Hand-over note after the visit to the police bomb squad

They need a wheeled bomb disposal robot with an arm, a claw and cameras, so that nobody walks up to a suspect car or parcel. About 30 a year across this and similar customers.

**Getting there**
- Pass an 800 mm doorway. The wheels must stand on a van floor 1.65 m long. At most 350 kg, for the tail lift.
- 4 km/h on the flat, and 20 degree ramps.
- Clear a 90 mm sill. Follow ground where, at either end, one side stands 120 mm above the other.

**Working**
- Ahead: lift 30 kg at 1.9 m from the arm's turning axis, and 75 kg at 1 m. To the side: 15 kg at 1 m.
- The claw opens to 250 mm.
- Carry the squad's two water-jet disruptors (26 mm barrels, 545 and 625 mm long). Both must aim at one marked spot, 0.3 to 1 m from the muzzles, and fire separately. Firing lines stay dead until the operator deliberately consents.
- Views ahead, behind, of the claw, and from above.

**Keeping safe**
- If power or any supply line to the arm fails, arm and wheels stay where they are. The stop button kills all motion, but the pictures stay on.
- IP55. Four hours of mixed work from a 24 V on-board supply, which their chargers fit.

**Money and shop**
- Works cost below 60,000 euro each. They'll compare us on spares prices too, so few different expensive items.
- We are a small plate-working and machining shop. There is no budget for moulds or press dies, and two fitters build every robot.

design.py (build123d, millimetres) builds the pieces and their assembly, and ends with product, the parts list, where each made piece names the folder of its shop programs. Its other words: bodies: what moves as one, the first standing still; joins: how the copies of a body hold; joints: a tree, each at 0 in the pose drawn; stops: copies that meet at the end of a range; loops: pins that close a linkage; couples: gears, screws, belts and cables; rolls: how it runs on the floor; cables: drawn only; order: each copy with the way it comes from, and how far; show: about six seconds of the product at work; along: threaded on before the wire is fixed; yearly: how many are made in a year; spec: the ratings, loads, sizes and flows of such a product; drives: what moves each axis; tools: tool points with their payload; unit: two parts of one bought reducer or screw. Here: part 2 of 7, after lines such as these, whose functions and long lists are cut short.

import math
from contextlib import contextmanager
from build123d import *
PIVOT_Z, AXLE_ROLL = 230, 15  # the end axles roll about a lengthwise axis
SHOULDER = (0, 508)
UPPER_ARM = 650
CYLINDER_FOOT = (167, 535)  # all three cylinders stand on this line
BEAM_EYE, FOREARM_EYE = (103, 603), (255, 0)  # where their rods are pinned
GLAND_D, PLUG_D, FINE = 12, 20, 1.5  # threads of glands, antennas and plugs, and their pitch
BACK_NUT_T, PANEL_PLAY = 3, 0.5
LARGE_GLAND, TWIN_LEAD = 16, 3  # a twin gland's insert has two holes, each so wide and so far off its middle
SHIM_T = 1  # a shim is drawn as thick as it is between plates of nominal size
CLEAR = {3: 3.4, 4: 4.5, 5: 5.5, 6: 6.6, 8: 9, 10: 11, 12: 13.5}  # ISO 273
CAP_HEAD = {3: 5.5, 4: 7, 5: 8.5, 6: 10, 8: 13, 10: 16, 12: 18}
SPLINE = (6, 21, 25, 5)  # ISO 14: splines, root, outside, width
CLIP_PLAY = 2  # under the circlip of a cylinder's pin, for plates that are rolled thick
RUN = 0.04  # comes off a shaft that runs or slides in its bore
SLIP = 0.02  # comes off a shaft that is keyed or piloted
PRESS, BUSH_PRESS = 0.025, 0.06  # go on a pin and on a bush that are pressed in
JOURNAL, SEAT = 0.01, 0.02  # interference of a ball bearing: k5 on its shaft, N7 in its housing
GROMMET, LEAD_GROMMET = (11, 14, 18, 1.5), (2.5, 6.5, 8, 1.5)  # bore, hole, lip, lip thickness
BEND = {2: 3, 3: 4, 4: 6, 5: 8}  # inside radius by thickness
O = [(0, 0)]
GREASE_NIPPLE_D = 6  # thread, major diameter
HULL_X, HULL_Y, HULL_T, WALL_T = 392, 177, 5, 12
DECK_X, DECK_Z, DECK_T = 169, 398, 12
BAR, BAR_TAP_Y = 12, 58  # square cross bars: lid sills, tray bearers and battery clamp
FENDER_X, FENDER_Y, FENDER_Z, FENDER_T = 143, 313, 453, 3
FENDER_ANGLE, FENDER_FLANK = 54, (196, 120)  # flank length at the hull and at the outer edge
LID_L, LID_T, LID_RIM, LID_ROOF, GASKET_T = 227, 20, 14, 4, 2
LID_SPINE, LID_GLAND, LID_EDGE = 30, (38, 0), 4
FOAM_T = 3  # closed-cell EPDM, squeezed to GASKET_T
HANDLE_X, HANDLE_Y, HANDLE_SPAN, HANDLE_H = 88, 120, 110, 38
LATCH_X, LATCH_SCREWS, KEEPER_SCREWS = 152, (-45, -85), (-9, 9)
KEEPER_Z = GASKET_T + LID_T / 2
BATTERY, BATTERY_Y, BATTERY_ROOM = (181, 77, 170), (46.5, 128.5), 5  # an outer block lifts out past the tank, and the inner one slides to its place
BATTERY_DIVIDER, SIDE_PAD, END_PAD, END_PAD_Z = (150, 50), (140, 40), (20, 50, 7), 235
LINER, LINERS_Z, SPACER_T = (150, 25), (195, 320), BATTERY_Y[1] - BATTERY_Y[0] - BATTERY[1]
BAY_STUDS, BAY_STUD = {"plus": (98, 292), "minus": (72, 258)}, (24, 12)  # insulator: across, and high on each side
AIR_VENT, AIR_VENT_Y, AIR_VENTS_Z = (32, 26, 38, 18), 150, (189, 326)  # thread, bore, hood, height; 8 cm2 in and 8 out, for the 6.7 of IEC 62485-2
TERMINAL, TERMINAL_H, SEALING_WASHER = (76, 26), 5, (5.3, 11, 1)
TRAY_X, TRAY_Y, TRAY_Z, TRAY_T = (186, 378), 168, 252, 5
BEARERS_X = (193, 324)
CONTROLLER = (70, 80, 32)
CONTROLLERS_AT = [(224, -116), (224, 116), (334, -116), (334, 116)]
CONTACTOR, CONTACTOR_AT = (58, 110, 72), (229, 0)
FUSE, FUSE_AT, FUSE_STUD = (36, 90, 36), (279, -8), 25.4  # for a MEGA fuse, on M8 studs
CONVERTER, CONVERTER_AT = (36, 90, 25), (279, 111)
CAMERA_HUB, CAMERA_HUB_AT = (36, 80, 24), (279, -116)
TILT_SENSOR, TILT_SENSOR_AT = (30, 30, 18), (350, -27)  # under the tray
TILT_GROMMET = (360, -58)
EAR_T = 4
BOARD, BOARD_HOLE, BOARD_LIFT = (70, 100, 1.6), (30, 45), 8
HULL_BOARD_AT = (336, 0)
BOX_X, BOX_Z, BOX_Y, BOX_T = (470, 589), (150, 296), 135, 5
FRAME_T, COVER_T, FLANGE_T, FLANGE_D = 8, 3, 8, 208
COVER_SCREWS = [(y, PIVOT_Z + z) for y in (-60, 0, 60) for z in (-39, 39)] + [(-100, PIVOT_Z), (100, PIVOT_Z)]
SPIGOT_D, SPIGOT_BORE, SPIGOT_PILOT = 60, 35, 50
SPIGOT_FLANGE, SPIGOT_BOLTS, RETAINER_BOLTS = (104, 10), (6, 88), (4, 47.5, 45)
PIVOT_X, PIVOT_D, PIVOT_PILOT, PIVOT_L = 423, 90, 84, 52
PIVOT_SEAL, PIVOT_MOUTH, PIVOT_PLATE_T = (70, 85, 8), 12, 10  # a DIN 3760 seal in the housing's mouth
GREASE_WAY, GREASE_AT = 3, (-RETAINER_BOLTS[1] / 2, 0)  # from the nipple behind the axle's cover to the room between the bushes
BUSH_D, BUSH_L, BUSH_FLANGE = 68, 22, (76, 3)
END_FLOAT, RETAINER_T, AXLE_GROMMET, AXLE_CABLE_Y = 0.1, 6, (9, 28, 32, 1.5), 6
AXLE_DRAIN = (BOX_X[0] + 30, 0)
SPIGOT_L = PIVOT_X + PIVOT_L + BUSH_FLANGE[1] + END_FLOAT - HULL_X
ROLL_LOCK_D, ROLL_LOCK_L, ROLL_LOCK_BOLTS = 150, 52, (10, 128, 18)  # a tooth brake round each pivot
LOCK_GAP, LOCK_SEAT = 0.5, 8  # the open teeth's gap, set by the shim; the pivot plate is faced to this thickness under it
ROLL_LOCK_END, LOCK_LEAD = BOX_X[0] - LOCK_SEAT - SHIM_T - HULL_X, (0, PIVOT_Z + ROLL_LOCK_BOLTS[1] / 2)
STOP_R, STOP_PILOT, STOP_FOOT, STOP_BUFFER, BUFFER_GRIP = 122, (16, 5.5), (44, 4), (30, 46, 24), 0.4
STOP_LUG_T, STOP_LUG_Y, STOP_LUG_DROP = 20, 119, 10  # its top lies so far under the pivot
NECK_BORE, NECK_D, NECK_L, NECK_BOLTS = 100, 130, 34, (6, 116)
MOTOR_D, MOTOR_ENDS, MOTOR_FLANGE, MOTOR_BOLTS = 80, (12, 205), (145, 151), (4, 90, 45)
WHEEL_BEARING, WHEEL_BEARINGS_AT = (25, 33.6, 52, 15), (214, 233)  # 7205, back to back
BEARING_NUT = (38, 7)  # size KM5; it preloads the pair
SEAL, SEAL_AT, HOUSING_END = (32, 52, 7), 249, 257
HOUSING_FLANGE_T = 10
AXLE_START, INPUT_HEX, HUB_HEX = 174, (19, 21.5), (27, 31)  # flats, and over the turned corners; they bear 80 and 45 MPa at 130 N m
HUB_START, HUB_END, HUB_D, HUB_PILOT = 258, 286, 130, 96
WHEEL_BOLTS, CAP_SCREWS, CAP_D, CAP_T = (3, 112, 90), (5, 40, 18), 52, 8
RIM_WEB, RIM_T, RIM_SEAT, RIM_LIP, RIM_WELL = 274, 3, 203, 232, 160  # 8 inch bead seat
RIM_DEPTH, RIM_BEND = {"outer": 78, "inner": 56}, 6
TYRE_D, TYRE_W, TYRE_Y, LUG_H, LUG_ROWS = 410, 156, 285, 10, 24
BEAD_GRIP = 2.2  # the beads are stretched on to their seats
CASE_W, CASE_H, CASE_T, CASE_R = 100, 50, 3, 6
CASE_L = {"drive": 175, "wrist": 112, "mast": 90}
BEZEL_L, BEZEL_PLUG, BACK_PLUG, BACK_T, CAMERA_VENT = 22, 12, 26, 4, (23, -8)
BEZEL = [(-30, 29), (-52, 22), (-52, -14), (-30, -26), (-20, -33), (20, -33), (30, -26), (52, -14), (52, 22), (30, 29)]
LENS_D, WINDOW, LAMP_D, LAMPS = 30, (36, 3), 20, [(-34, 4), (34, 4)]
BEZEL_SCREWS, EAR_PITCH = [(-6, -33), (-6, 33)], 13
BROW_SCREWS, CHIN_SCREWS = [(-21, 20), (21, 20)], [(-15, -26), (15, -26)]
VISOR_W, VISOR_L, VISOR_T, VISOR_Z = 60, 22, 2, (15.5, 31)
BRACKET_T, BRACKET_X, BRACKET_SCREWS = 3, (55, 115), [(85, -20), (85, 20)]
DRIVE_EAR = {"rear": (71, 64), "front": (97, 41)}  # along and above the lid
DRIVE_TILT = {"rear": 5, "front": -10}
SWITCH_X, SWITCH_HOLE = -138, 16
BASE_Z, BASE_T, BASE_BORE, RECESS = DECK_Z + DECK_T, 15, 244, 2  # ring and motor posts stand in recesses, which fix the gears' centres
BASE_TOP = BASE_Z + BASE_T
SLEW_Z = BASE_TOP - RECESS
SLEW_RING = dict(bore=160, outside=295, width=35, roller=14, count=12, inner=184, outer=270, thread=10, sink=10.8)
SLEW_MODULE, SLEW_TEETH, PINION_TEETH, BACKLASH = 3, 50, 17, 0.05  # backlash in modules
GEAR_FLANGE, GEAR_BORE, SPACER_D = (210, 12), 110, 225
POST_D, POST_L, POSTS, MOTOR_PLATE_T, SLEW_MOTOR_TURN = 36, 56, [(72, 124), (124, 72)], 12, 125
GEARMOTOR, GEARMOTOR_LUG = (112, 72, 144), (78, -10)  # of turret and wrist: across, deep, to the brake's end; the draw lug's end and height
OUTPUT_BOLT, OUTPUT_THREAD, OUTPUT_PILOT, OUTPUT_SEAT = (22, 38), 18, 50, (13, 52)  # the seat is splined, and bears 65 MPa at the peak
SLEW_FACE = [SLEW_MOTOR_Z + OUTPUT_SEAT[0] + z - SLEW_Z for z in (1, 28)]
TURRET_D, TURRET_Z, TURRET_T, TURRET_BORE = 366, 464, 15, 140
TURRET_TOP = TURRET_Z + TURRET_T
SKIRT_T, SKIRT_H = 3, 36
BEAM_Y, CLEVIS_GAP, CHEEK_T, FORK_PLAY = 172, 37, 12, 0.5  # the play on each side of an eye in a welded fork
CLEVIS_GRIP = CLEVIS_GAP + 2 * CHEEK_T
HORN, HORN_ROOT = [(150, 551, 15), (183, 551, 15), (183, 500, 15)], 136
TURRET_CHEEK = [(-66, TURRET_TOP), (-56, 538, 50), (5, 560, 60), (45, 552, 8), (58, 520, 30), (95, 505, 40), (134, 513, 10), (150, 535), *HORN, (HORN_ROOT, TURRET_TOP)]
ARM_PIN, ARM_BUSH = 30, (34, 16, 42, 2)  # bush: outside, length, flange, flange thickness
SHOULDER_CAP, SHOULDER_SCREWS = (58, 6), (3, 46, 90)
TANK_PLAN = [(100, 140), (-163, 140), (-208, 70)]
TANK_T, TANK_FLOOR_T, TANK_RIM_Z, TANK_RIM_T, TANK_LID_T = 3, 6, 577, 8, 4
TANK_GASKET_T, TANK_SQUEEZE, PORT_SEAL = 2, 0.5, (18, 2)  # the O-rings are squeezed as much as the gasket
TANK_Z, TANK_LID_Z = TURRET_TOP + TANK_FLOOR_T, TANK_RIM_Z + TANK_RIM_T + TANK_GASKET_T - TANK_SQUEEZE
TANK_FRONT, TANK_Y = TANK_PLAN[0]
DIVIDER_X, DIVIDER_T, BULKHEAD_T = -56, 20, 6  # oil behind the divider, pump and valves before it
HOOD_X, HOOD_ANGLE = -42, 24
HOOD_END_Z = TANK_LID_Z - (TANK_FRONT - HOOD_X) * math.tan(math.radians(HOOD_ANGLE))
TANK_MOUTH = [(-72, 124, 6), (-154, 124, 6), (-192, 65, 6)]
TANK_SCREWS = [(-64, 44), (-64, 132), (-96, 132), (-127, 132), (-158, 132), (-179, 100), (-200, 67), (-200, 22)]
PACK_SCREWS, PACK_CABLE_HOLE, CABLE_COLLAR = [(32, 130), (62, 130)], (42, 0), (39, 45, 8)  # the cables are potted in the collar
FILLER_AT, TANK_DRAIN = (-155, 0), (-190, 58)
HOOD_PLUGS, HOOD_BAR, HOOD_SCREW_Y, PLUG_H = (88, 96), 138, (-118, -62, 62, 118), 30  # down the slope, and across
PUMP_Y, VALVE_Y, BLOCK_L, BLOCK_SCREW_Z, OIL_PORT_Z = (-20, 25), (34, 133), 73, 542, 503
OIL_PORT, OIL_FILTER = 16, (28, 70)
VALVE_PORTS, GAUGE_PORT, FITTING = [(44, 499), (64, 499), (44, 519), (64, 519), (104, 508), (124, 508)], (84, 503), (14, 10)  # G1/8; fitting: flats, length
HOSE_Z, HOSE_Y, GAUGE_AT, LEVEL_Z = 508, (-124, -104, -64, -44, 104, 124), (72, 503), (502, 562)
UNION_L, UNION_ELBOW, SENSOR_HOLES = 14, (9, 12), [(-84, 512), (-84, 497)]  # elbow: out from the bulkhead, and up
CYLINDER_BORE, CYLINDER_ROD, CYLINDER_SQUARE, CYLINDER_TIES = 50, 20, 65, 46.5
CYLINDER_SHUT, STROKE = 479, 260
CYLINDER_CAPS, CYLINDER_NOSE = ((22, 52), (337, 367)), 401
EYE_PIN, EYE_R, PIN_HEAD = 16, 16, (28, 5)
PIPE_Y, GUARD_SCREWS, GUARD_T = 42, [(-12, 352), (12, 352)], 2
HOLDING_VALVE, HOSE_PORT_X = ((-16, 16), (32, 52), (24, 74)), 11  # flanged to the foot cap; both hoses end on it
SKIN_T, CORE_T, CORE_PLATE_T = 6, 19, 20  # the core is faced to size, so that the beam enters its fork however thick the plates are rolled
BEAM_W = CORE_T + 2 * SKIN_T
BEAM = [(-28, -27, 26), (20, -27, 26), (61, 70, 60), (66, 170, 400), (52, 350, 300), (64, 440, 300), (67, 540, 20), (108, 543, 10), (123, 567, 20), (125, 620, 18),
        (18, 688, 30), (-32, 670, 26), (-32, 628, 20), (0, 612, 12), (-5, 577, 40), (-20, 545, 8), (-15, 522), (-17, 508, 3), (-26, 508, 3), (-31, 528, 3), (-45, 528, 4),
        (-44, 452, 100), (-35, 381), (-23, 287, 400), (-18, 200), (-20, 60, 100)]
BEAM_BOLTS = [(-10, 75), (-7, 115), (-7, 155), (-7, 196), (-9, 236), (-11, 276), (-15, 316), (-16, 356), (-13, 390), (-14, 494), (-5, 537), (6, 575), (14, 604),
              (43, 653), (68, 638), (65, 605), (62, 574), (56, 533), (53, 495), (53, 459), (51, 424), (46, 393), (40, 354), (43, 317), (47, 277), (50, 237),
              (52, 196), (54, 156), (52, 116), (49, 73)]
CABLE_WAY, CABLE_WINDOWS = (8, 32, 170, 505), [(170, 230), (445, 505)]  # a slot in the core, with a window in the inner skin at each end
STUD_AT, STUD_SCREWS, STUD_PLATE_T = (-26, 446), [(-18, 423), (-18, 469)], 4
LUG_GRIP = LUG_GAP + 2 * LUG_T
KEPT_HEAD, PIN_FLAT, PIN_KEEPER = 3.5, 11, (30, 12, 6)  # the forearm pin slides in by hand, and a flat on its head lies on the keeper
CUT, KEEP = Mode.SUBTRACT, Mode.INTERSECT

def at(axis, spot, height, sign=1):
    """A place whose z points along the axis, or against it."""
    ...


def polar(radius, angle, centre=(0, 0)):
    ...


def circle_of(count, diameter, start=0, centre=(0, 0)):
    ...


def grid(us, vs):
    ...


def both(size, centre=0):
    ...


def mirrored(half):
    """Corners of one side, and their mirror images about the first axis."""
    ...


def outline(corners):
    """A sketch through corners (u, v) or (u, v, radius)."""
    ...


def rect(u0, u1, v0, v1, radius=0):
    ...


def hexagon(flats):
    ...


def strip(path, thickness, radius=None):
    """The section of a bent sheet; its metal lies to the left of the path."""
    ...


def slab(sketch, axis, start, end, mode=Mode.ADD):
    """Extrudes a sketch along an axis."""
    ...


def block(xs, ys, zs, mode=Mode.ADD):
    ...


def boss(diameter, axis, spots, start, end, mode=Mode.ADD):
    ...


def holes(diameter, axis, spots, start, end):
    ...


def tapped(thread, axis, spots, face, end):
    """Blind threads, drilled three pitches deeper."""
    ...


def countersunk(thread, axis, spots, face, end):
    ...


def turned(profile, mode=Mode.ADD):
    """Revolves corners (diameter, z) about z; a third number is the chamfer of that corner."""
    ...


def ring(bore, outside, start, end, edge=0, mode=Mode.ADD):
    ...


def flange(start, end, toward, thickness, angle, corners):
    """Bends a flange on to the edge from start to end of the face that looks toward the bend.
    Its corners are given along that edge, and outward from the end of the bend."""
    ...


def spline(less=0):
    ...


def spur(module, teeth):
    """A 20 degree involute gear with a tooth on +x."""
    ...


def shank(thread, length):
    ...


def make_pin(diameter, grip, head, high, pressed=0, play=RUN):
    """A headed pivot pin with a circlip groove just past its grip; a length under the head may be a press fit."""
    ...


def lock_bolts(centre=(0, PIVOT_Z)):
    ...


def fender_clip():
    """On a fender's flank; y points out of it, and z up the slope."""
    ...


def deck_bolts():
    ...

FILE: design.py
def make_battery_spacer():
    """Pushed down between two blocks, it sets the outer one against the liners and the inner one into the divider's pad."""
    front, back, high = BATTERY[0] / 2, 0.3 - BATTERY[0] / 2 - BATTERY_ROOM, BATTERY[2]
    with BuildPart() as spacer:
        slab(outline([(back + 10, 0), (front - 10, 0), (front, 20), (front, high, 3), (12, high), (12, high + 20, 8), (-48, high + 20, 8), (-48, high),
                      (back, high, 3), (back, 20)]), "Y", *both(SPACER_T / 2))
        slab(rect(-38, 2, high, high + 12, 6), "Y", *both(SPACER_T), CUT)
    return spacer.part


def make_battery_divider():
    half, high = BATTERY_DIVIDER[0] / 2, BATTERY_DIVIDER[1]
    with BuildPart() as divider:  # welded across its two ends only, so that no bead lies under a battery
        slab(outline([(-half, 0), (half, 0), (half, high, 8), (-half, high, 8)]), "Y", *both(WALL_T / 2))
    return divider.part


def make_fender():
    inner, under = HULL_Y + FENDER_T, FENDER_Z - FENDER_T
    wide, (long, short) = FENDER_Y - inner, FENDER_FLANK
    with BuildPart() as fender:
        block(both(FENDER_X), (inner, FENDER_Y), (under, FENDER_Z))
        flange((FENDER_X, inner, under), (FENDER_X, FENDER_Y, under), (0, 0, -1), FENDER_T, FENDER_ANGLE, [(wide, short, 10), (0, long)])
        flange((-FENDER_X, FENDER_Y, under), (-FENDER_X, inner, under), (0, 0, -1), FENDER_T, FENDER_ANGLE, [(wide, long), (0, short, 10)])
        holes(TURRET_D + 8, "Z", O, under, FENDER_Z)
        with Locations(fender_clip()):
            holes(CLEAR[5], "Y", grid([0], LATCH_SCREWS), -FENDER_T, 0)
    return fender.part


def make_fender_web():
    corner = FENDER_X + (BEND[FENDER_T] + FENDER_T) * math.tan(math.radians(FENDER_ANGLE / 2))
    tip = polar(FENDER_FLANK[0] + 3, -FENDER_ANGLE, (corner, FENDER_Z))
    half = [(55, BASE_TOP - 1), (70, FENDER_Z), (corner, FENDER_Z, BEND[FENDER_T] + FENDER_T), tip, (tip[0] - 30, tip[1]), (FENDER_X, DECK_Z - 15, 30)]
    with BuildPart() as web:
        slab(outline(half + [(-c[0], *c[1:]) for c in reversed(half)]), "Y", 0, FENDER_T)
    return web.part


def make_lid():
    with BuildPart() as lid:
        slab(rect(1, LID_L + 1, *both(HULL_Y - 0.5), 8), "Z", 0, LID_T)
        chamfer(lid.edges().group_by(Axis.Z)[-1], LID_EDGE)
        for side in (-1, 1):
            slab(rect(LID_RIM, LID_L - LID_RIM + 2, side * LID_SPINE, side * (HULL_Y - LID_RIM - 2), 12), "Z", 0, LID_T - LID_ROOF, CUT)
            tapped(4, "Y", [(LATCH_X + x, LID_T / 2) for x in KEEPER_SCREWS], side * HULL_Y, side * (HULL_Y - 10))
        holes(CLEAR[8], "Z", grid((HANDLE_X, HANDLE_X + HANDLE_SPAN), both(HANDLE_Y)), 0, LID_T)
        holes(LARGE_GLAND, "Z", [LID_GLAND], 0, LID_T)
        tapped(6, "Z", BRACKET_SCREWS, LID_T, LID_T - 11)
    return lid.part


def make_lid_gasket():
    with BuildPart() as gasket:
        slab(rect(1, LID_L + 1, *both(HULL_Y - 0.5), 8), "Z", GASKET_T - FOAM_T, GASKET_T)
        slab(rect(LID_RIM, LID_L - LID_RIM + 2, *both(HULL_Y - LID_RIM), 8), "Z", GASKET_T - FOAM_T, GASKET_T, CUT)
    return gasket.part


def make_handle():
    with BuildPart() as handle:
        slab(outline([(-14, 0), (12, 0), (34, HANDLE_H - 12), (34, HANDLE_H + 13), (6, HANDLE_H + 13, 20)]), "Y", -13, 13)
        slab(outline([(HANDLE_SPAN - 12, 0), (HANDLE_SPAN + 22, 0), (HANDLE_SPAN + 52, HANDLE_H - 12, 10), (HANDLE_SPAN + 44, HANDLE_H + 13, 14),
                      (HANDLE_SPAN + 22, HANDLE_H + 13), (HANDLE_SPAN + 22, HANDLE_H - 14), (HANDLE_SPAN - 12, 16)]), "Y", -13, 13)
        boss(23, "X", [(0, HANDLE_H)], 30, HANDLE_SPAN + 26)
        holes(8, "Z", grid((0, HANDLE_SPAN), [0]), 0, 14)
    return handle.part


def make_latch():
    """An over-centre latch; y points away from the hull, and z = 0 is the hull's rim."""
    with BuildPart() as latch:  # base, lever and adjustable loop are one solid, shut
        slab(outline([(0, -25), (0, -100), (10, -104), (12, -128), (15, -128), (19, -60, 60), (17, -25, 6)]), "X", -12, 12)
        block((-9, 9), (3, 20), (-95, -25), CUT)
        boss(6, "X", [(10, -62), (10, -32)], -17, 17)
        slab(outline([(-17, -62), (-13, -62), (-13, KEEPER_Z + 8), (13, KEEPER_Z + 8), (13, -62), (17, -62), (17, KEEPER_Z + 12, 5), (-17, KEEPER_Z + 12, 5)]), "Y", 8, 12)
        holes(CLEAR[5], "Y", grid([0], LATCH_SCREWS), 0, 3)
    return latch.part


def make_latch_keeper():
    with BuildPart() as keeper:
        slab(rect(-14, 14, -8, 8, 2), "Y", 0, 2.5)
        slab(outline([(0, -4), (13, 4), (13, 8), (0, 8)]), "X", -4.5, 4.5)
        holes(CLEAR[4], "Y", grid(KEEPER_SCREWS, [0]), 0, 3)
    return keeper.part


# ---- Supply and electronics
def terminals():
    return grid([TERMINAL[0]], both(TERMINAL[1]))


def make_battery():
    long, wide, high = BATTERY
    with BuildPart() as battery:
        slab(rect(*both(long / 2), *both(wide / 2), 6), "Z", 0, high)
        boss(12, "Z", terminals(), high, high + TERMINAL_H)
        holes(5, "Z", terminals(), high - TERMINAL_H, high + TERMINAL_H)
        slab(strip([(-13, high), (-13, high + 22), (13, high + 22), (13, high)], 2, 10), "X", -10, 10)  # carrying strap
    return battery.part


def make_bulkhead_stud():
    across, high = BAY_STUD
    with BuildPart() as terminal:  # with its nuts and boots
        turned([(0, -HULL_T - high), (13, -HULL_T - high, 1), (13, -HULL_T), (LARGE_GLAND, -HULL_T), (LARGE_GLAND, 0), (13, 0), (13, high, 1), (0, high)])
        slab(hexagon(across), "Z", 0, 4)
    return terminal.part


def make_battery_vent():
    thread, bore, hood, high = AIR_VENT
    with BuildPart() as vent:  # its filter and the baffle behind its windows are left out
        turned([(bore, -WALL_T), (thread, -WALL_T, 1), (thread, 0), (hood, 0), (hood, high, 3), (0, high), (0, high - 2), (bore, high - 2)])
        with Locations((0, 0, high / 2)), PolarLocations(bore / 2, 6):
            Box(hood - bore + 2, 7, 10, mode=CUT)
    return vent.part


def ears(size, centre=(0, 0)):
    return grid([centre[0]], both(size[1] / 2 + 5, centre[1]))


def board_holes(centre=(0, 0)):
    return grid(both(BOARD_HOLE[0], centre[0]), both(BOARD_HOLE[1], centre[1]))


def make_module(size):
    """A cased electrical unit with two ears, and a keyed socket at each end of its top."""
    long, wide, high = size
    with BuildPart() as module:
        slab(rect(*both(long / 2), *both(wide / 2 + 10), 3), "Z", 0, EAR_T)
        slab(rect(*both(long / 2), *both(wide / 2), 3), "Z", EAR_T, high - 6)
        for x in both(long / 2 - 7):
            block(both(5, x), both(wide / 3), (high - 6, high))
        holes(CLEAR[4], "Z", ears(size), 0, EAR_T)
    return module.part


def make_capped_socket(bush):
    with BuildPart() as socket:
        turned([(0, -bush), (GLAND_D, -bush), (GLAND_D, 0), (24, 0), (24, 5), (19, 5), (19, 12), (24, 12), (24, 32, 2), (0, 32)])
    return socket.part


def make_vent(bush=10):
    with BuildPart() as vent:
        turned([*shank(GLAND_D, bush), (GLAND_D, 0), (15, 0), (15, 6, 1), (0, 6)])
        slab(hexagon(16), "Z", 0, 3.5)
    return vent.part


def make_node_board():
    with BuildPart() as board:
        slab(rect(*both(BOARD[0] / 2), *both(BOARD[1] / 2)), "Z", 0, BOARD[2])
        holes(3.2, "Z", board_holes(), 0, BOARD[2])
    return board.part


def make_firing_board():
    return make_node_board()


def tray_units():
    """Piece, size and place of what stands on the tray."""
    return {**{k: ("Drive controller", CONTROLLER, centre) for k, centre in enumerate(CONTROLLERS_AT)}, "contactor": ("Contactor", CONTACTOR, CONTACTOR_AT),
            "fuse": ("Main fuse", FUSE, FUSE_AT), "converter": ("Converter", CONVERTER, CONVERTER_AT), "hub": ("Camera hub", CAMERA_HUB, CAMERA_HUB_AT)}


def make_tray():
    with BuildPart() as tray:
        slab(rect(*TRAY_X, *both(TRAY_Y), 6), "Z", 0, TRAY_T)
        holes(CLEAR[5], "Z", grid(BEARERS_X, both(BAR_TAP_Y)), 0, TRAY_T)
        holes(4, "Z", [spot for _, size, centre in tray_units().values() for spot in ears(size, centre)] + ears(TILT_SENSOR, TILT_SENSOR_AT), 0, TRAY_T)
        holes(LEAD_GROMMET[1], "Z", [TILT_GROMMET], 0, TRAY_T)
        holes(3, "Z", board_holes(HULL_BOARD_AT), 0, TRAY_T)
    return tray.part


# ---- End axles
def make_axle_box():
    (back, front), (bottom, top) = BOX_X, BOX_Z
    with BuildPart() as box:
        slab(strip([(front, top), (back, top), (back, bottom), (front, bottom)], BOX_T), "Y", *both(BOX_Y))
        holes(PIVOT_PILOT + 0.4, "X", [(0, PIVOT_Z)], back, back + BOX_T)
        holes(CLEAR[10], "X", lock_bolts(), back, back + BOX_T)
        holes(GLAND_D, "Z", [AXLE_DRAIN], bottom, bottom + BOX_T)
    return box.part


def make_axle_flange():
    with BuildPart() as plate:
        boss(FLANGE_D, "Y", O, *both(FLANGE_T / 2))
        slab(outline([(-72, 0), (-72, 96, 15), (-45, 126, 15), (30, 126, 25), (82, 62), (82, 0)]), "Y", *both(FLANGE_T / 2))
        holes(NECK_BORE + 1, "Y", O, *both(FLANGE_T))
        holes(16, "Y", [(-28, 109), (-2, 109), (24, 107), polar(87, -28), polar(87, 208)], *both(FLANGE_T))  # lashing holes
        for start, arc in ((-8, 38), (235, 70)):
            with BuildSketch(mode=Mode.PRIVATE) as slot:
                SlotArc(Edge.make_circle(86, start_angle=start, end_angle=start + arc), 14)
            slab(slot.sketch, "Y", *both(FLANGE_T), CUT)
    return plate.part

def make_axle_frame():
    with BuildPart() as frame:
        slab(rect(*both(BOX_Y), *BOX_Z), "X", 0, FRAME_T)
        slab(rect(-88, 88, *both(29, PIVOT_Z), 10), "X", 0, FRAME_T, CUT)
        holes(5, "X", COVER_SCREWS, 0, FRAME_T)
    return frame.part


def make_axle_cover():
    with BuildPart() as cover:
        slab(rect(*both(BOX_Y - 8), BOX_Z[0] + 8, BOX_Z[1], 4), "X", 0, COVER_T)
        holes(CLEAR[5], "X", COVER_SCREWS, 0, COVER_T)
    return cover.part


def make_pivot_plate():
    axis, heights, face = [(0, PIVOT_Z)], (BOX_Z[0] + 8, BOX_Z[1] - 6), -PIVOT_PLATE_T
    with BuildPart() as plate:  # spreads the pivot's load to the axle's flanges
        slab(rect(*both(BOX_Y), *heights), "X", face, 0)
        slab(rect(*both(ROLL_LOCK_D / 2 + 3), *heights), "X", face, -LOCK_SEAT, CUT)
        boss(SPIGOT_FLANGE[0] - 2, "X", axis, face, -LOCK_SEAT)  # left standing under the housing's seam
        holes(PIVOT_D + 0.4, "X", axis, face, 0)
        holes(CLEAR[10], "X", lock_bolts(), face, 0)
    return plate.part


def make_lock_shim():
    with BuildPart() as shim:  # cut from 0.5 to 1.5 thick, and chosen with a feeler gauge in the lock's gap
        ring(SPIGOT_FLANGE[0], ROLL_LOCK_D, 0, SHIM_T)
        holes(CLEAR[10], "Z", [spot[::-1] for spot in lock_bolts((0, 0))], 0, SHIM_T)
    return shim.part


def make_pivot_housing():
    shoulder, seat = BOX_X[0] - PIVOT_X, PIVOT_SEAL[1]
    with BuildPart() as housing:
        turned([(BUSH_D, 0, 1), (seat, 0), (seat, -PIVOT_MOUTH, 0.5), (PIVOT_D, -PIVOT_MOUTH, 0.5), (PIVOT_D, shoulder), (PIVOT_PILOT, shoulder), (PIVOT_PILOT, PIVOT_L, 0.5),
                (BUSH_D, PIVOT_L, 1)])
    return housing.part


def make_stop_lug():
    root, tip, top = BOX_X[0] - PIVOT_PLATE_T, HULL_X + STOP_FOOT[1] + 2, PIVOT_Z - STOP_LUG_DROP
    with BuildPart() as lug:
        slab(outline([(root, top), (tip, top, 3), (tip, top - 18, 6), (root, top - 54)]), "Y", *both(STOP_LUG_T / 2))
    return lug.part


def make_roll_lock():
    """The magnet body, with its springs and sliding tooth ring; the spigot's flange is its pilot."""
    with BuildPart() as lock:
        boss(ROLL_LOCK_D, "X", O, 0, ROLL_LOCK_L)
        holes(PIVOT_D + 2, "X", O, 0, ROLL_LOCK_L)
        holes(SPIGOT_FLANGE[0] + 0.2, "X", O, 0, 20)
        holes(10, "X", lock_bolts((0, 0)), 0, 16)
    return lock.part


def make_roll_lock_ring():
    start, end = ROLL_LOCK_L + LOCK_GAP, ROLL_LOCK_END
    with BuildPart() as teeth:
        boss(ROLL_LOCK_D, "X", O, start, end)
        holes(SPIGOT_FLANGE[0], "X", O, start, end)
        holes(10, "X", lock_bolts((0, 0)), start, end)
    return teeth.part


def make_pivot_bush():
    collar, thick = BUSH_FLANGE
    with BuildPart() as bush:
        turned([(SPIGOT_D, -BUSH_L, 0.5), (BUSH_D + BUSH_PRESS, -BUSH_L, 1), (BUSH_D + BUSH_PRESS, 0), (collar, 0), (collar, thick), (SPIGOT_D, thick, 1)])
    return bush.part


def make_spigot():
    (disc, thick), shoulder, journal = SPIGOT_FLANGE, PIVOT_X - BUSH_FLANGE[1] - END_FLOAT - HULL_X, SPIGOT_D - 2 * RUN
    with BuildPart() as spigot:
        turned([(SPIGOT_BORE, -6, 1), (SPIGOT_PILOT, -6, 1), (SPIGOT_PILOT, 0), (disc, 0), (disc, thick, 0.5), (PIVOT_SEAL[0], thick), (PIVOT_SEAL[0], shoulder, 0.8),
                (journal, shoulder), (journal, SPIGOT_L, 1), (SPIGOT_BORE, SPIGOT_L, 1)])
        holes(CLEAR[8], "Z", circle_of(*SPIGOT_BOLTS), 0, thick)
        tapped(6, "Z", circle_of(*RETAINER_BOLTS), SPIGOT_L, SPIGOT_L - 12)
        middle = PIVOT_X + PIVOT_L / 2 - HULL_X
        holes(GREASE_WAY + 1, "Z", [GREASE_AT], middle - GREASE_WAY, SPIGOT_L)
        with Locations(at("Z", GREASE_AT, middle - GREASE_WAY, -1)):  # the drill's point
            Cone((GREASE_WAY + 1) / 2, 0.1, 1.15, align=(Align.CENTER, Align.CENTER, Align.MIN), mode=CUT)
        holes(GREASE_WAY, "X", [(0, middle)], -SPIGOT_D / 2, GREASE_AT[0])
    return spigot.part


def make_pivot_retainer():
    with BuildPart() as retainer:
        ring(AXLE_GROMMET[1], BUSH_FLANGE[0], 0, RETAINER_T)
        holes(CLEAR[6], "Z", circle_of(*RETAINER_BOLTS), 0, RETAINER_T)
        holes(GREASE_NIPPLE_D, "Z", [GREASE_AT], 0, RETAINER_T)
    return retainer.part


def make_roll_stop():
    (pilot, deep), (foot, thick), (d, _, long) = STOP_PILOT, STOP_FOOT, STOP_BUFFER
    with BuildPart() as post:
        turned([(0, -deep), (pilot - RUN, -deep, 0.5), (pilot - RUN, 0), (foot, 0), (foot, thick), (d, thick), (d, thick + long, 1), (0, thick + long)])
        tapped(10, "Z", O, -deep, 21 - deep)
    return post.part


# ---- Wheel drives and wheels
def make_drive_neck():
    with BuildPart() as neck:
        ring(NECK_BORE, NECK_D, -NECK_L, 0, 1)
        tapped(6, "Z", circle_of(*NECK_BOLTS), 0, -17)
    return neck.part


def make_drive_housing():
    seat, wide = WHEEL_BEARING[2] - SEAT, WHEEL_BEARING[3]
    (first, second), start, face = WHEEL_BEARINGS_AT, MOTOR_FLANGE[1], HULL_Y + HOUSING_FLANGE_T
    with BuildPart() as housing:
        turned([(MOTOR_D + 0.2, start, 0.5), (NECK_BORE - 0.1, start, 1), (NECK_BORE - 0.1, HULL_Y), (NECK_D, HULL_Y), (NECK_D, face, 1), (96, face), (96, first + 4),
                (68, first + 18), (68, HOUSING_END, 1), (seat, HOUSING_END, 1), (seat, second), (seat - 6, second), (seat - 6, first + wide),
                (seat, first + wide), (seat, first - 2, 1), (MOTOR_D + 0.2, first - 2)])
        holes(CLEAR[6], "Z", circle_of(*NECK_BOLTS), HULL_Y, face)
        tapped(5, "Z", circle_of(*MOTOR_BOLTS), start, start + 12)
    return housing.part


def make_wheel_gearmotor():
    """From the inner end: encoder, spring brake, motor, flange and planetary gearbox."""
    (start, end), (back, face) = MOTOR_ENDS, MOTOR_FLANGE
    with BuildPart() as motor:
        turned([(0, start), (48, start, 2), (48, start + 12), (74, start + 12, 2), (74, start + 38), (MOTOR_D, start + 38, 2), (MOTOR_D, back), (NECK_BORE - 1, back), (NECK_BORE - 1, face),
                (MOTOR_D, face), (MOTOR_D, end, 1), (36.2, end), (36.2, AXLE_START - 1), (0, AXLE_START - 1)])
        holes(CLEAR[5], "Z", circle_of(*MOTOR_BOLTS), back, face)
    return motor.part


def make_wheel_gearmotor_output():
    with BuildPart() as sleeve:
        ring(INPUT_HEX[0] - 1, 36.1, AXLE_START - 0.9, MOTOR_ENDS[1] + 1, 0.4)
        slab(hexagon(INPUT_HEX[0]), "Z", AXLE_START - 1, MOTOR_ENDS[1] + 1, CUT)
    return sleeve.part


def axle_thread():
    return WHEEL_BEARINGS_AT[0] - BEARING_NUT[1] - 0.5, WHEEL_BEARINGS_AT[0] + FINE


def axle_hexagons():
    """Flats, start and end of the motor's end, which slides in, and of the hub's, which is a press fit."""
    return (INPUT_HEX[0] - SLIP, AXLE_START, axle_thread()[0]), (HUB_HEX[0] + PRESS, HUB_START, HUB_END - 0.5)


def make_stub_axle():
    d, wide, second = WHEEL_BEARING[0], WHEEL_BEARING[3], WHEEL_BEARINGS_AT[1]
    (start, run_out), seat, end = axle_thread(), d + JOURNAL, axle_hexagons()[1][2]
    with BuildPart() as axle:
        turned([(0, AXLE_START), (INPUT_HEX[1], AXLE_START, 1.5), (INPUT_HEX[1], start), (d, start, 0.8), (d, run_out), (seat, run_out + 1), (seat, second + wide),
                (SEAL[0], second + wide), (SEAL[0], HUB_START - 1.5), (HUB_HEX[1], HUB_START), (HUB_HEX[1], end, 2.5), (0, end)])
        for flats, low, high in axle_hexagons():
            with Locations((0, 0, (low + high) / 2)), PolarLocations(flats, 6, 30):
                Box(flats, flats, high - low, mode=CUT)
        tapped(8, "Z", O, end, end - 15)
    return axle.part


def make_hub_blank():
    bore, face = HUB_HEX[0] - 0.5, RIM_WEB - RIM_T
    with BuildPart() as hub:
        turned([(bore, HUB_START), (HUB_D, HUB_START, 1), (HUB_D, face, 1), (HUB_PILOT, face), (HUB_PILOT, face + 8), (CAP_D + 4, HUB_END), (bore, HUB_END)])
        holes(8, "Z", circle_of(*WHEEL_BOLTS), HUB_START, face)
        tapped(4, "Z", circle_of(*CAP_SCREWS), HUB_END, HUB_END - 10)
    return hub.part


def make_hub():
    with BuildPart() as hub:  # drawn on by a stud in the axle's end, and pulled off by the wheel bolts' threads
        add(make_hub_blank())
        slab(hexagon(HUB_HEX[0]), "Z", HUB_START, HUB_END, CUT)
    return hub.part


def make_hub_cap():
    with BuildPart() as cap:
        turned([(0, 0), (CAP_D, 0), (CAP_D, CAP_T, 1), (0, CAP_T)])
        countersunk(8, "Z", O, CAP_T, 0)
        holes(CLEAR[4], "Z", circle_of(*CAP_SCREWS), 0, CAP_T)
        holes(7.5, "Z", circle_of(*CAP_SCREWS), CAP_T / 2, CAP_T)
    return cap.part


def rim_line(depth):
    """The tyre's side of a spun rim half, from the web outward."""
    well, seat = RIM_WELL / 2, RIM_SEAT / 2
    return [(HUB_PILOT / 2 + 0.2, 0), (well - 4, 0), (well, depth - 42), (seat, depth - 25), (seat, depth - RIM_T), (RIM_LIP / 2, depth - RIM_T)]


def valve_place():
    return Rot(0, 0, 150) * Pos((RIM_WELL + RIM_SEAT) / 4, 0, RIM_DEPTH["outer"] - 33.5) * Rot(0, -math.degrees(math.atan2(17, (RIM_SEAT - RIM_WELL) / 2)), 0)


def make_rim(depth):
    with BuildPart() as rim:
        revolve(Plane.XZ * strip(rim_line(depth), RIM_T, RIM_BEND), Axis.Z)
        holes(CLEAR[8], "Z", circle_of(*WHEEL_BOLTS), 0, RIM_T)
    return rim.part


def make_inner_rim():
    return make_rim(RIM_DEPTH["inner"])


def make_outer_rim():
    with BuildPart() as rim:
        add(make_rim(RIM_DEPTH["outer"]))
        with Locations(valve_place()):
            Cylinder(11.5 / 2, 3 * RIM_T, mode=CUT)  # for a TR412 valve
    return rim.part


def make_tyre_valve():
    with BuildPart() as valve:
        turned([(0, -3), (14, -3, 1), (14, 0), (11.5, 0), (11.5, RIM_T), (13, RIM_T), (8, 16), (8, 26, 1), (0, 26)])
    return valve.part


def make_tyre():
    seat, lip, crown, half = RIM_SEAT / 2, RIM_LIP / 2, TYRE_D / 2 - LUG_H, TYRE_W / 2
    bead, top = sum(RIM_DEPTH.values()) / 2 - RIM_T, TYRE_D / 2 - 0.2
    carcass = [(crown, 30, 150), (crown - 8, half - 6, 26), (150, half + 2, 70), (lip + 2, bead + 4), (lip + 1, bead), (seat - BEAD_GRIP, bead, RIM_BEND), (seat - BEAD_GRIP, bead - 14),
               (lip + 4, bead - 8), (150, half - 6), (crown - 18, half - 16), (crown - 8, 30)]
    shoulder = [(crown - 6, 44), (top - 3, 44), (top - 8, half - 8), (top - 22, half), (top - 34, half), (top - 34, half - 6)]
    middle = [(crown - 4, 18), (top, 18), (top - 1, 38), (top - 4, 54), (crown - 8, 54)]
    centre = [(crown - 4, -11), (top, -11), (top, 11), (crown - 4, 11)]
    lugs = []
    for section, side, wide, phase in ((shoulder, 1, 17, 0), (middle, 1, 15, 0.5), (centre, 1, 18, 0), (middle, -1, 15, 0.5), (shoulder, -1, 17, 0)):
        with BuildPart(mode=Mode.PRIVATE) as lug:
            slab(outline([(r, side * z) for r, z in section]), "Y", *both(wide / 2))
        lugs += [Rot(0, 0, (k + phase) * 360 / LUG_ROWS) * lug.part for k in range(LUG_ROWS)]
    with BuildPart() as tyre:
        revolve(Plane.XZ * outline(mirrored(carcass)), Axis.Z)
        add(lugs)
    return tyre.part


# ---- Cameras
def case_section(inset=0):
    return rect(*both(CASE_W / 2 - inset), *both(CASE_H / 2 - inset), CASE_R - inset)


def ear_screws(centre, tilt=0):
    return circle_of(4, EAR_PITCH * math.sqrt(2), 45 - tilt, centre)


def make_case(length):
    with BuildPart() as case:
        slab(case_section(), "X", -length, 0)
        slab(case_section(CASE_T), "X", -length, 0, CUT)
        holes(CLEAR[4], "Z", BEZEL_SCREWS, -CASE_H, 0)
    return case.part


def make_eared_case(length):
    with BuildPart() as case:
        add(make_case(length))
        holes(CLEAR[4], "Y", ear_screws((BACK_PLUG / 2 - length, 0)), *both(CASE_W))
    return case.part


def make_wrist_camera_case():
    return make_eared_case(CASE_L["wrist"])


def make_drive_camera_case():
    with BuildPart() as case:
        add(make_eared_case(CASE_L["drive"]))
        holes(SWITCH_HOLE + PANEL_PLAY, "Z", [(SWITCH_X, 0)], 0, CASE_H)
    return case.part


def make_camera_bezel():
    with BuildPart() as bezel:
        slab(outline(BEZEL), "X", 0, BEZEL_L)
        slab(case_section(), "X", 0, 4)
        slab(case_section(CASE_T + 0.2), "X", -BEZEL_PLUG, 0)
        holes(LENS_D, "X", O, -BEZEL_PLUG, BEZEL_L)
        holes(WINDOW[0] + 0.2, "X", O, BEZEL_L - WINDOW[1] - 2, BEZEL_L)
        holes(LAMP_D, "X", LAMPS, -BEZEL_PLUG, BEZEL_L)
        holes(4, "Z", [(BEZEL_L / 2 - 2, 0)], -CASE_H, 0)
        tapped(4, "Z", BEZEL_SCREWS, -CASE_H / 2, 11.5 - CASE_H / 2)
        tapped(3, "X", BROW_SCREWS + CHIN_SCREWS, BEZEL_L, BEZEL_L - 8)
    return bezel.part


def make_visor():
    low, high = VISOR_Z
    with BuildPart() as visor:
        slab(strip([(VISOR_L, high), (0, high), (0, low)], VISOR_T), "Y", *both(VISOR_W / 2))
        fillet(visor.edges().filter_by(Axis.Z).group_by(Axis.X)[-1], 8)
        holes(WINDOW[0] + 1, "X", O, 0, VISOR_T)
        holes(CLEAR[3], "X", BROW_SCREWS, 0, VISOR_T)
    return visor.part


def make_camera_back():
    with BuildPart() as back:
        slab(case_section(), "X", -BACK_T, 0)
        slab(case_section(CASE_T + 0.2), "X", 0, BACK_PLUG)
        slab(rect(-31, 31, -17, 17, 8), "X", 0, BACK_PLUG, CUT)
        holes(LARGE_GLAND, "X", O, -BACK_T, 0)
        holes(GLAND_D, "X", [CAMERA_VENT], -BACK_T, 0)
        for side in (-1, 1):
            tapped(4, "Y", ear_screws((BACK_PLUG / 2, 0)), side * CASE_W / 2, side * (CASE_W / 2 - 11))
    return back.part


def make_camera_module():
    with BuildPart() as camera:
        turned([(0, -58), (LENS_D - 0.1, -58, 2), (LENS_D - 0.1, 0), (22, 0), (14, -3), (0, -2)])
    return camera.part


def make_camera_window():
    with BuildPart() as glass:
        boss(WINDOW[0], "Z", O, 0, WINDOW[1])
    return glass.part


def make_lamp():
    with BuildPart() as lamp:
        turned([(0, -24), (LAMP_D, -24, 1), (LAMP_D, 0), (24, 0), (24, 2, 0.5), (18, 2), (8, -3), (0, -3)])
    return lamp.part


def make_camera_bracket(end):
    """A channel whose two ears take a drive camera."""
    outer, (x, z) = CASE_W / 2 + BRACKET_T, DRIVE_EAR[end]
    with BuildPart() as bracket:
        slab(strip([(-outer, z + 30), (-outer, 0), (outer, 0), (outer, z + 30)], BRACKET_T), "X", x - 50, x + 50)
        slab(outline([(BRACKET_X[0], 0), (BRACKET_X[1], 0), (BRACKET_X[1], 16), (x + 24, z - 6), (x + 24, z + 24, 23), (x - 24, z + 24, 23), (x - 24, z - 6),
                      (BRACKET_X[0], 16)]), "Y", *both(CASE_W), KEEP)
        holes(CLEAR[4], "Y", ear_screws((x, z), DRIVE_TILT[end]), *both(CASE_W))
        holes(CLEAR[6], "Z", BRACKET_SCREWS, 0, BRACKET_T)
    return bracket.part


def make_front_camera_bracket():
    return make_camera_bracket("front")


def make_rear_camera_bracket():
    return make_camera_bracket("rear")


def make_stop_button():
    with BuildPart() as button:
        turned([(0, -28), (14, -28), (14, -10), (SWITCH_HOLE, -10), (SWITCH_HOLE, 0), (22, 0), (22, 5), (15, 5), (15, 11), (30, 11), (30, 20, 3), (0, 20)])
    return button.part


def make_key_switch():
    with BuildPart() as switch:
        turned([(0, -28), (14, -28), (14, -10), (SWITCH_HOLE, -10), (SWITCH_HOLE, 0), (21, 0), (21, 3, 1), (0, 3)])
        block(both(4), both(0.8), (-8, 3), CUT)
    return switch.part


def make_switch_nut():
    with BuildPart() as nut:
        ring(SWITCH_HOLE, 21, 0, 4)
    return nut.part


# ---- Slewing unit
def make_roller_outer_ring(size):
    pitch, half, middle = (size["bore"] + size["outside"]) / 2 + 0.5, size["roller"] * 0.7, size["width"] / 2
    with BuildPart() as race:
        turned([(pitch, 0), (size["outside"], 0, 1), (size["outside"], 2 * middle, 1), (pitch, 2 * middle), (pitch, middle + half), (pitch + 2 * half, middle), (pitch, middle - half)])
        with Locations((0, 0, size["width"])), PolarLocations(size["outer"] / 2, size["count"], 180 / size["count"]):
            CounterBoreHole(CLEAR[size["thread"]] / 2, CAP_HEAD[size["thread"]] / 2 + 0.5, size["sink"])
    return race.part


def make_roller_inner_ring(size):
    pitch, half, middle = (size["bore"] + size["outside"]) / 2, size["roller"] * 0.7, size["width"] / 2
    with BuildPart() as race:  # the row of crossed rollers is the ridge
        turned([(size["bore"], 0, 1), (pitch - 0.5, 0), (pitch - 0.5, middle - half), (pitch, middle - half), (pitch + 2 * half, middle), (pitch, middle + half),
                (pitch - 0.5, middle + half), (pitch - 0.5, 2 * middle), (size["bore"], 2 * middle, 1)])
        holes(size["thread"], "Z", inner_bolts(size), 0, size["width"])
    return race.part


def inner_bolts(size):
    return circle_of(size["count"], size["inner"])


def outer_bolts(size, centre=(0, 0)):
    return circle_of(size["count"], size["outer"], 180 / size["count"], centre)


def gearmotor_bolts(centre=(0, 0), turn=0):
    return [polar(math.hypot(u, v), turn + math.degrees(math.atan2(v, u)), centre) for u, v in grid(*map(both, OUTPUT_BOLT))]


def make_slewing_base():
    with BuildPart() as base:
        slab(rect(*both(DECK_X), *both(HULL_Y - 2), 10), "Z", 0, BASE_T)
        holes(BASE_BORE, "Z", O, 0, BASE_T)
        holes(CLEAR[12], "Z", deck_bolts(), 0, BASE_T)
        holes(10, "Z", outer_bolts(SLEW_RING), 0, BASE_T)
        holes(SLEW_RING["outside"] + 2 * RUN, "Z", O, BASE_T - RECESS, BASE_T)
        holes(10, "Z", mirrored(POSTS), 0, BASE_T)
        holes(POST_D, "Z", mirrored(POSTS), 0, RECESS)
    return base.part


def make_motor_post():
    with BuildPart() as post:
        ring(CLEAR[10], POST_D - RUN, -RECESS, POST_L + RECESS, 0.5)
    return post.part


def make_slewing_gear():
    (disc, thick), (bottom, top) = GEAR_FLANGE, SLEW_FACE
    pilot = SLEW_RING["bore"] - RUN
    with BuildPart() as gear:
        turned([(0, top), (130, top), (130, -thick), (disc, -thick, 0.5), (disc, 0, 0.5), (pilot, 0), (pilot, 4, 1), (0, 4)])
        slab(spur(SLEW_MODULE, SLEW_TEETH), "Z", bottom, top)
        holes(GEAR_BORE, "Z", O, bottom, 4)
        countersunk(10, "Z", inner_bolts(SLEW_RING)[::2], -thick, 0)
    return gear.part


def make_slewing_pinion_blank():
    with BuildPart() as pinion:
        slab(Rot(0, 0, -SLEW_MOTOR_TURN) * spur(SLEW_MODULE, PINION_TEETH), "Z", *OUTPUT_SEAT)
        holes(SPLINE[1], "Z", O, *OUTPUT_SEAT)
    return pinion.part


def make_slewing_pinion():
    with BuildPart() as pinion:
        add(make_slewing_pinion_blank())
        slab(spline(), "Z", *OUTPUT_SEAT, CUT)
    return pinion.part


def make_joint_gearmotor():
    """A DC motor drives a size 32 strain wave gear through a bevel stage."""
    (d, deep, long), (lug, z) = GEARMOTOR, GEARMOTOR_LUG
    with BuildPart() as motor:
        turned([(0, -deep), (d, -deep, 2), (d, 0, 1), (OUTPUT_PILOT - RUN, 0), (OUTPUT_PILOT - RUN, MOTOR_PLATE_T, 1), (0, MOTOR_PLATE_T)])
        boss(62, "X", [(0, -39)], 40, long - 16)
        boss(50, "X", [(0, -39)], long - 16, long)  # brake and encoder
        block((-lug, -50), both(9), both(9, z))
        holes(8, "X", [(0, z)], -lug, 28 - lug)
        holes(30.1, "Z", O, -40, MOTOR_PLATE_T)
        holes(10, "Z", gearmotor_bolts(), -OUTPUT_THREAD, 0)
    return motor.part


def make_joint_gearmotor_shaft():
    start, end = OUTPUT_SEAT
    with BuildPart() as shaft:
        boss(30, "Z", O, -39.9, start)
        slab(spline(RUN), "Z", start, end - 0.5)
        holes(8, "Z", O, end - 18, end)
    return shaft.part


def make_turret_spacer():
    high, pilot = TURRET_Z - SLEW_Z - SLEW_RING["width"], SLEW_RING["bore"] - RUN
    with BuildPart() as spacer:
        turned([(TURRET_BORE, -4), (pilot, -4, 1), (pilot, 0), (SPACER_D, 0), (SPACER_D, high), (TURRET_BORE, high)])
        holes(CLEAR[10], "Z", inner_bolts(SLEW_RING), 0, high)
    return spacer.part


# ---- Turret and power pack
def make_turret_plate():
    with BuildPart() as plate:
        boss(TURRET_D, "Z", O, 0, TURRET_T)
        slab(rect(-110, HORN_ROOT + 3, *both(BEAM_Y + CLEVIS_GRIP / 2 + 3), 6), "Z", 0, TURRET_T)
        holes(TURRET_BORE, "Z", O, 0, TURRET_T)
        countersunk(10, "Z", inner_bolts(SLEW_RING), TURRET_T, 0)
        holes(6, "Z", mirrored(PACK_SCREWS), 0, TURRET_T)
    return plate.part


def make_turret_skirt():
    with BuildPart() as skirt:
        ring(TURRET_D - 2 * SKIRT_T, TURRET_D, -SKIRT_H, 0)
    return skirt.part


def make_turret_cheek():
    with BuildPart() as cheek:
        slab(outline(TURRET_CHEEK), "Y", *both(CHEEK_T / 2))
        holes(ARM_PIN, "Y", [SHOULDER], *both(CHEEK_T))
        holes(EYE_PIN, "Y", [CYLINDER_FOOT], *both(CHEEK_T))
        holes(4, "Y", circle_of(*SHOULDER_SCREWS, SHOULDER), *both(CHEEK_T))
    return cheek.part


def make_turret_lug():
    with BuildPart() as lug:
        slab(outline([(TANK_FRONT + 4, TURRET_TOP), (TANK_FRONT + 4, 500, 6), (140, 503, 14), (150, 522), *HORN, (178, TURRET_TOP)]), "Y", *both(CHEEK_T / 2))
        holes(EYE_PIN, "Y", [CYLINDER_FOOT], *both(CHEEK_T))
    return lug.part


def make_tank_floor():
    with BuildPart() as floor:
        slab(outline(mirrored(TANK_PLAN)), "Z", 0, TANK_FLOOR_T)
        holes(CLEAR[6], "Z", mirrored(PACK_SCREWS), 0, TANK_FLOOR_T)
        holes(CABLE_COLLAR[0], "Z", [PACK_CABLE_HOLE], 0, TANK_FLOOR_T)
        holes(PLUG_D, "Z", [TANK_DRAIN], 0, TANK_FLOOR_T)
    return floor.part


def make_cable_collar():
    bore, outside, high = CABLE_COLLAR
    with BuildPart() as collar:  # keeps spilt oil and water out of the hull
        ring(bore, outside, 0, high)
    return collar.part


def make_hood_bar():
    with BuildPart() as bar:
        slab(rect(*both(BAR / 2), *both(BAR / 2)), "Y", *both(TANK_Y - TANK_T))
        holes(4, "Z", grid([0], HOOD_SCREW_Y), *both(BAR))
    return bar.part


def make_tank_wall():
    back = TANK_PLAN[-1][0]
    with BuildPart() as wall:
        slab(strip(mirrored(TANK_PLAN), TANK_T), "Z", TANK_Z, TANK_LID_Z)
        slab(outline([(back - 1, TANK_Z), (TANK_FRONT, TANK_Z), (TANK_FRONT, HOOD_END_Z - 0.5), (HOOD_X, TANK_LID_Z - 0.5), (DIVIDER_X, TANK_LID_Z - 0.5),
                      (DIVIDER_X, TANK_RIM_Z), (back - 1, TANK_RIM_Z)]), "Y", *both(TANK_Y + 1), KEEP)
        holes(CLEAR[5], "X", grid([0], LEVEL_Z), back, back + TANK_T)
    return wall.part


def block_screws(ys):
    return grid((ys[0] + 8, ys[1] - 8), [BLOCK_SCREW_Z])


def make_tank_divider():
    with BuildPart() as divider:
        slab(rect(*both(TANK_Y - TANK_T), TANK_Z, TANK_RIM_Z), "X", -DIVIDER_T, 0)
        tapped(6, "X", block_screws(PUMP_Y) + block_screws(VALVE_Y), 0, -10)
        holes(OIL_PORT, "X", grid((sum(PUMP_Y) / 2, sum(VALVE_Y) / 2), [OIL_PORT_Z]), -DIVIDER_T, 0)  # suction and return
    return divider.part


def make_hose_bulkhead():
    with BuildPart() as bulkhead:
        slab(rect(*both(TANK_Y - TANK_T), TANK_Z, HOOD_END_Z - 0.5), "X", -BULKHEAD_T, 0)
        holes(GLAND_D, "X", grid(HOSE_Y, [HOSE_Z]), -BULKHEAD_T, 0)
        holes(LEAD_GROMMET[1], "X", SENSOR_HOLES, -BULKHEAD_T, 0)
        holes(8, "X", [(0, TANK_Z)], -BULKHEAD_T, 0)  # the bay drains outward here
        holes(10, "X", [GAUGE_AT], -BULKHEAD_T, 0)
    return bulkhead.part

def make_tank_frame(thickness, hole):
    with BuildPart() as frame:
        slab(outline(mirrored([(DIVIDER_X, TANK_Y), *TANK_PLAN[1:]])), "Z", 0, thickness)
        slab(outline(mirrored(TANK_MOUTH)), "Z", 0, thickness, CUT)
        holes(hole, "Z", mirrored(TANK_SCREWS), 0, thickness)
    return frame.part


def make_tank_rim():
    return make_tank_frame(TANK_RIM_T, 4)


def make_tank_gasket():
    return make_tank_frame(TANK_GASKET_T, CLEAR[4])


def hood_frame():
    """On the underside of the tank lid's slope."""
    return Pos(HOOD_X, 0, TANK_LID_Z) * Rot(0, HOOD_ANGLE, 0)


def hood_plugs():
    return grid([HOOD_PLUGS[0]], both(HOOD_PLUGS[1]))


def make_tank_lid():
    top = TANK_LID_Z + TANK_LID_T
    with BuildPart() as lid:
        slab(strip([(TANK_PLAN[-1][0], TANK_LID_Z), (HOOD_X, TANK_LID_Z), (TANK_FRONT, HOOD_END_Z)], TANK_LID_T), "Y", *both(TANK_Y))
        slab(outline(mirrored([(2 * TANK_FRONT, TANK_Y), *TANK_PLAN[1:]])), "Z", TANK_Z, top, KEEP)
        holes(CLEAR[4], "Z", mirrored(TANK_SCREWS), TANK_LID_Z, top)
        holes(PLUG_D + PANEL_PLAY, "Z", [FILLER_AT], TANK_LID_Z, top)
        with Locations(hood_frame()):
            holes(PLUG_D + PANEL_PLAY, "Z", hood_plugs(), 0, TANK_LID_T)
            holes(CLEAR[4], "Z", grid([HOOD_BAR], HOOD_SCREW_Y), 0, TANK_LID_T)
    return lid.part


def make_filler_breather():
    with BuildPart() as filler:
        turned([(0, -10), (20, -10, 1), (20, 0), (30, 0), (30, 28), (44, 28, 1), (44, 48, 5), (0, 48)])
        slab(hexagon(36), "Z", 0, 24)
    return filler.part


def make_oil_filter():
    d, long = OIL_FILTER
    with BuildPart() as element:  # its mesh is drawn as three cross holes
        turned([*shank(OIL_PORT, 12), (OIL_PORT, 10), (d, 10), (d, long, 2), (0, long)])
        slab(hexagon(24), "Z", 0, 10)  # a spanner reaches it through the tank's mouth
        holes(11, "Z", O, -12, long - 6)
        holes(11, "Y", grid([0], (18, 36, 54)), *both(d))
    return element.part


def make_hose_union():
    out, up = UNION_ELBOW
    with BuildPart() as union:
        turned([*shank(GLAND_D, UNION_L), (GLAND_D, out + 6, 1), (0, out + 6)])
        slab(hexagon(FITTING[0]), "Z", 0, 3)
        boss(10, "X", [(0, out)], -up, 0)
        holes(4, "Z", O, -UNION_L, out + 3)
        holes(3, "X", [(0, out)], -up, 0)
    return union.part


def make_level_gauge():
    with BuildPart() as gauge:
        slab(rect(-22, 22, LEVEL_Z[0] - 14, LEVEL_Z[1] + 14, 6), "X", -12, 0)
        holes(CLEAR[5], "X", grid([0], LEVEL_Z), -12, 0)
    return gauge.part


def make_gauge_bolt():
    with BuildPart() as bolt:  # the oil reaches the level gauge through it
        turned([*shank(5, 25), (5, 0), (0, 0)])
        slab(hexagon(8), "Z", 0, 3)
        holes(2, "Z", O, -25, -5)
        holes(1.5, "X", [(0, -6)], -3, 3)
    return bolt.part


def make_pressure_gauge():
    with BuildPart() as gauge:
        turned([(0, -18), (10, -18), (10, 0), (34, 0, 2), (34, 20, 1), (28, 20), (28, 18), (0, 18)])
    return gauge.part


def oil_port(ys):
    """Screw holes, port and O-ring groove of a block that is flanged to the tank."""
    spot, (bore, cord) = [(sum(ys) / 2, OIL_PORT_Z)], PORT_SEAL
    holes(CLEAR[6], "X", block_screws(ys), 0, BLOCK_L)
    holes(11, "X", spot, 0, 20)
    holes(bore + 2 * cord, "X", spot, 0, cord - TANK_SQUEEZE)


def make_port_seal():
    bore, cord = PORT_SEAL
    with BuildPart() as seal:
        Torus((bore + cord) / 2, cord / 2)
    return seal.part


def make_pump_unit():
    with BuildPart() as pump:
        block((0, BLOCK_L), PUMP_Y, (TANK_Z + 3, BLOCK_SCREW_Z + 10))
        boss(70, "Y", [(BLOCK_L / 2 + 1, TANK_Z + 39)], -122, PUMP_Y[0])
        oil_port(PUMP_Y)
    return pump.part


def make_valve_manifold():
    middle, top = sum(VALVE_Y) / 2, BLOCK_SCREW_Z + 10
    with BuildPart() as manifold:
        block((0, BLOCK_L), VALVE_Y, (TANK_Z + 3, top))
        block((0, BLOCK_L - 18), both(28, middle), (top - 24, top), CUT)  # the wall ahead of it houses the valve driver
        boss(22, "Z", grid((15, 41), both(13, middle)), top - 24, top + 6)  # solenoids
        for port in (*VALVE_PORTS, GAUGE_PORT):
            slab(Pos(*port) * hexagon(FITTING[0]), "X", BLOCK_L, BLOCK_L + FITTING[1])
        oil_port(VALVE_Y)
    return manifold.part


# ---- Cylinders and upper arm
def make_cylinder_barrel():
    (foot, low), (high, head) = CYLINDER_CAPS
    ties, ports = grid(both(CYLINDER_TIES / 2), both(CYLINDER_TIES / 2)), [sum(cap) / 2 for cap in CYLINDER_CAPS]
    with BuildPart() as barrel:
        slab(outline([(-EYE_R, foot), (-EYE_R, -EYE_R, EYE_R), (EYE_R, -EYE_R, EYE_R), (EYE_R, foot)]), "Y", *both(CLEVIS_GAP / 2 - FORK_PLAY))
        for cap in CYLINDER_CAPS:
            slab(rect(*both(CYLINDER_SQUARE / 2), *both(CYLINDER_SQUARE / 2), 7), "Z", *cap)
        boss(CYLINDER_BORE + 9, "Z", O, low, high)
        boss(17, "Z", ties, low, high)
        boss(12, "Z", ties, head, head + 9)
        boss(38, "Z", O, head, CYLINDER_NOSE)
        block(*HOLDING_VALVE)
        boss(15, "Y", [(0, ports[1])], CYLINDER_SQUARE / 2, PIPE_Y + 7)  # banjo, and the steel pipe to the rod side
        boss(9, "Z", [(0, PIPE_Y)], *ports)
        block(both(2, CYLINDER_SQUARE / 2), both(13), (foot + 6, low - 6), CUT)
        block(both(13), both(2, -CYLINDER_SQUARE / 2), (foot + 6, low - 6), CUT)
        holes(CYLINDER_BORE, "Z", O, low, high)
        holes(CYLINDER_ROD + 0.1, "Z", O, high, CYLINDER_NOSE)
        holes(EYE_PIN, "Y", O, *both(CLEVIS_GAP))
        for side in (-1, 1):
            holes(5, "X", GUARD_SCREWS, side * (CYLINDER_SQUARE / 2 - 10), side * CYLINDER_SQUARE)
    return barrel.part


def make_cylinder_rod():
    (_, low), (high, _) = CYLINDER_CAPS
    piston = low - CYLINDER_SHUT
    with BuildPart() as rod:
        boss(2 * EYE_R, "Y", O, *both(CORE_T / 2 - FORK_PLAY))
        slab(rect(-12, 12, -72, 0), "Y", *both(CORE_T / 2 - FORK_PLAY))
        boss(CYLINDER_ROD, "Z", O, piston, -72)
        boss(CYLINDER_BORE - 0.1, "Z", O, piston, piston + high - low - STROKE)
        holes(EYE_PIN, "Y", O, *both(CORE_T))
    return rod.part


def make_cylinder_guard():
    _, (_, top) = CYLINDER_CAPS
    with BuildPart() as guard:  # level with the head cap, so that the fold switch's roller runs over its edge
        slab(rect(*both(CYLINDER_SQUARE / 2), 280, top, 4), "X", 0, GUARD_T)
        holes(CLEAR[5], "X", GUARD_SCREWS, 0, GUARD_T)
    return guard.part


def make_foot_pin():
    return make_pin(EYE_PIN, CLEVIS_GRIP + CLIP_PLAY, *PIN_HEAD, CHEEK_T)


def make_rod_pin():
    return make_pin(EYE_PIN, BEAM_W + CLIP_PLAY, *PIN_HEAD, SKIN_T, 2 * RUN)


def make_forearm_pin():
    head = PIN_HEAD[0]
    with BuildPart() as pin:
        add(make_pin(EYE_PIN, LUG_GRIP + CLIP_PLAY, head, KEPT_HEAD))
        block(both(head), (-head, -PIN_FLAT), (0, KEPT_HEAD), CUT)
        tapped(6, "Z", O, KEPT_HEAD, KEPT_HEAD - 8)  # for a puller
    return pin.part


def make_pin_keeper():
    long, high, thick = PIN_KEEPER
    with BuildPart() as keeper:
        slab(rect(*both(long / 2), -high, 0, 1), "Y", -thick, 0)
    return keeper.part


def make_beam_plate(thickness, bore):
    with BuildPart() as plate:
        slab(outline(BEAM), "Y", *both(thickness / 2))
        holes(bore, "Y", [(0, 0), (0, UPPER_ARM)], *both(thickness))
        holes(CLEAR[5], "Y", BEAM_BOLTS + STUD_SCREWS, *both(thickness))
    return plate.part


def make_beam_skin():
    with BuildPart() as skin:  # the bushes dowel it to the core; the rod pin's hole is bored in one set-up with theirs
        add(make_beam_plate(SKIN_T, ARM_BUSH[0]))
        holes(EYE_PIN, "Y", [BEAM_EYE], *both(SKIN_T))
    return skin.part


def make_inner_beam_skin():
    with BuildPart() as skin:
        add(make_beam_skin())
        for window in CABLE_WINDOWS:
            slab(rect(*CABLE_WAY[:2], *window, 11), "Y", *both(SKIN_T), CUT)
    return skin.part
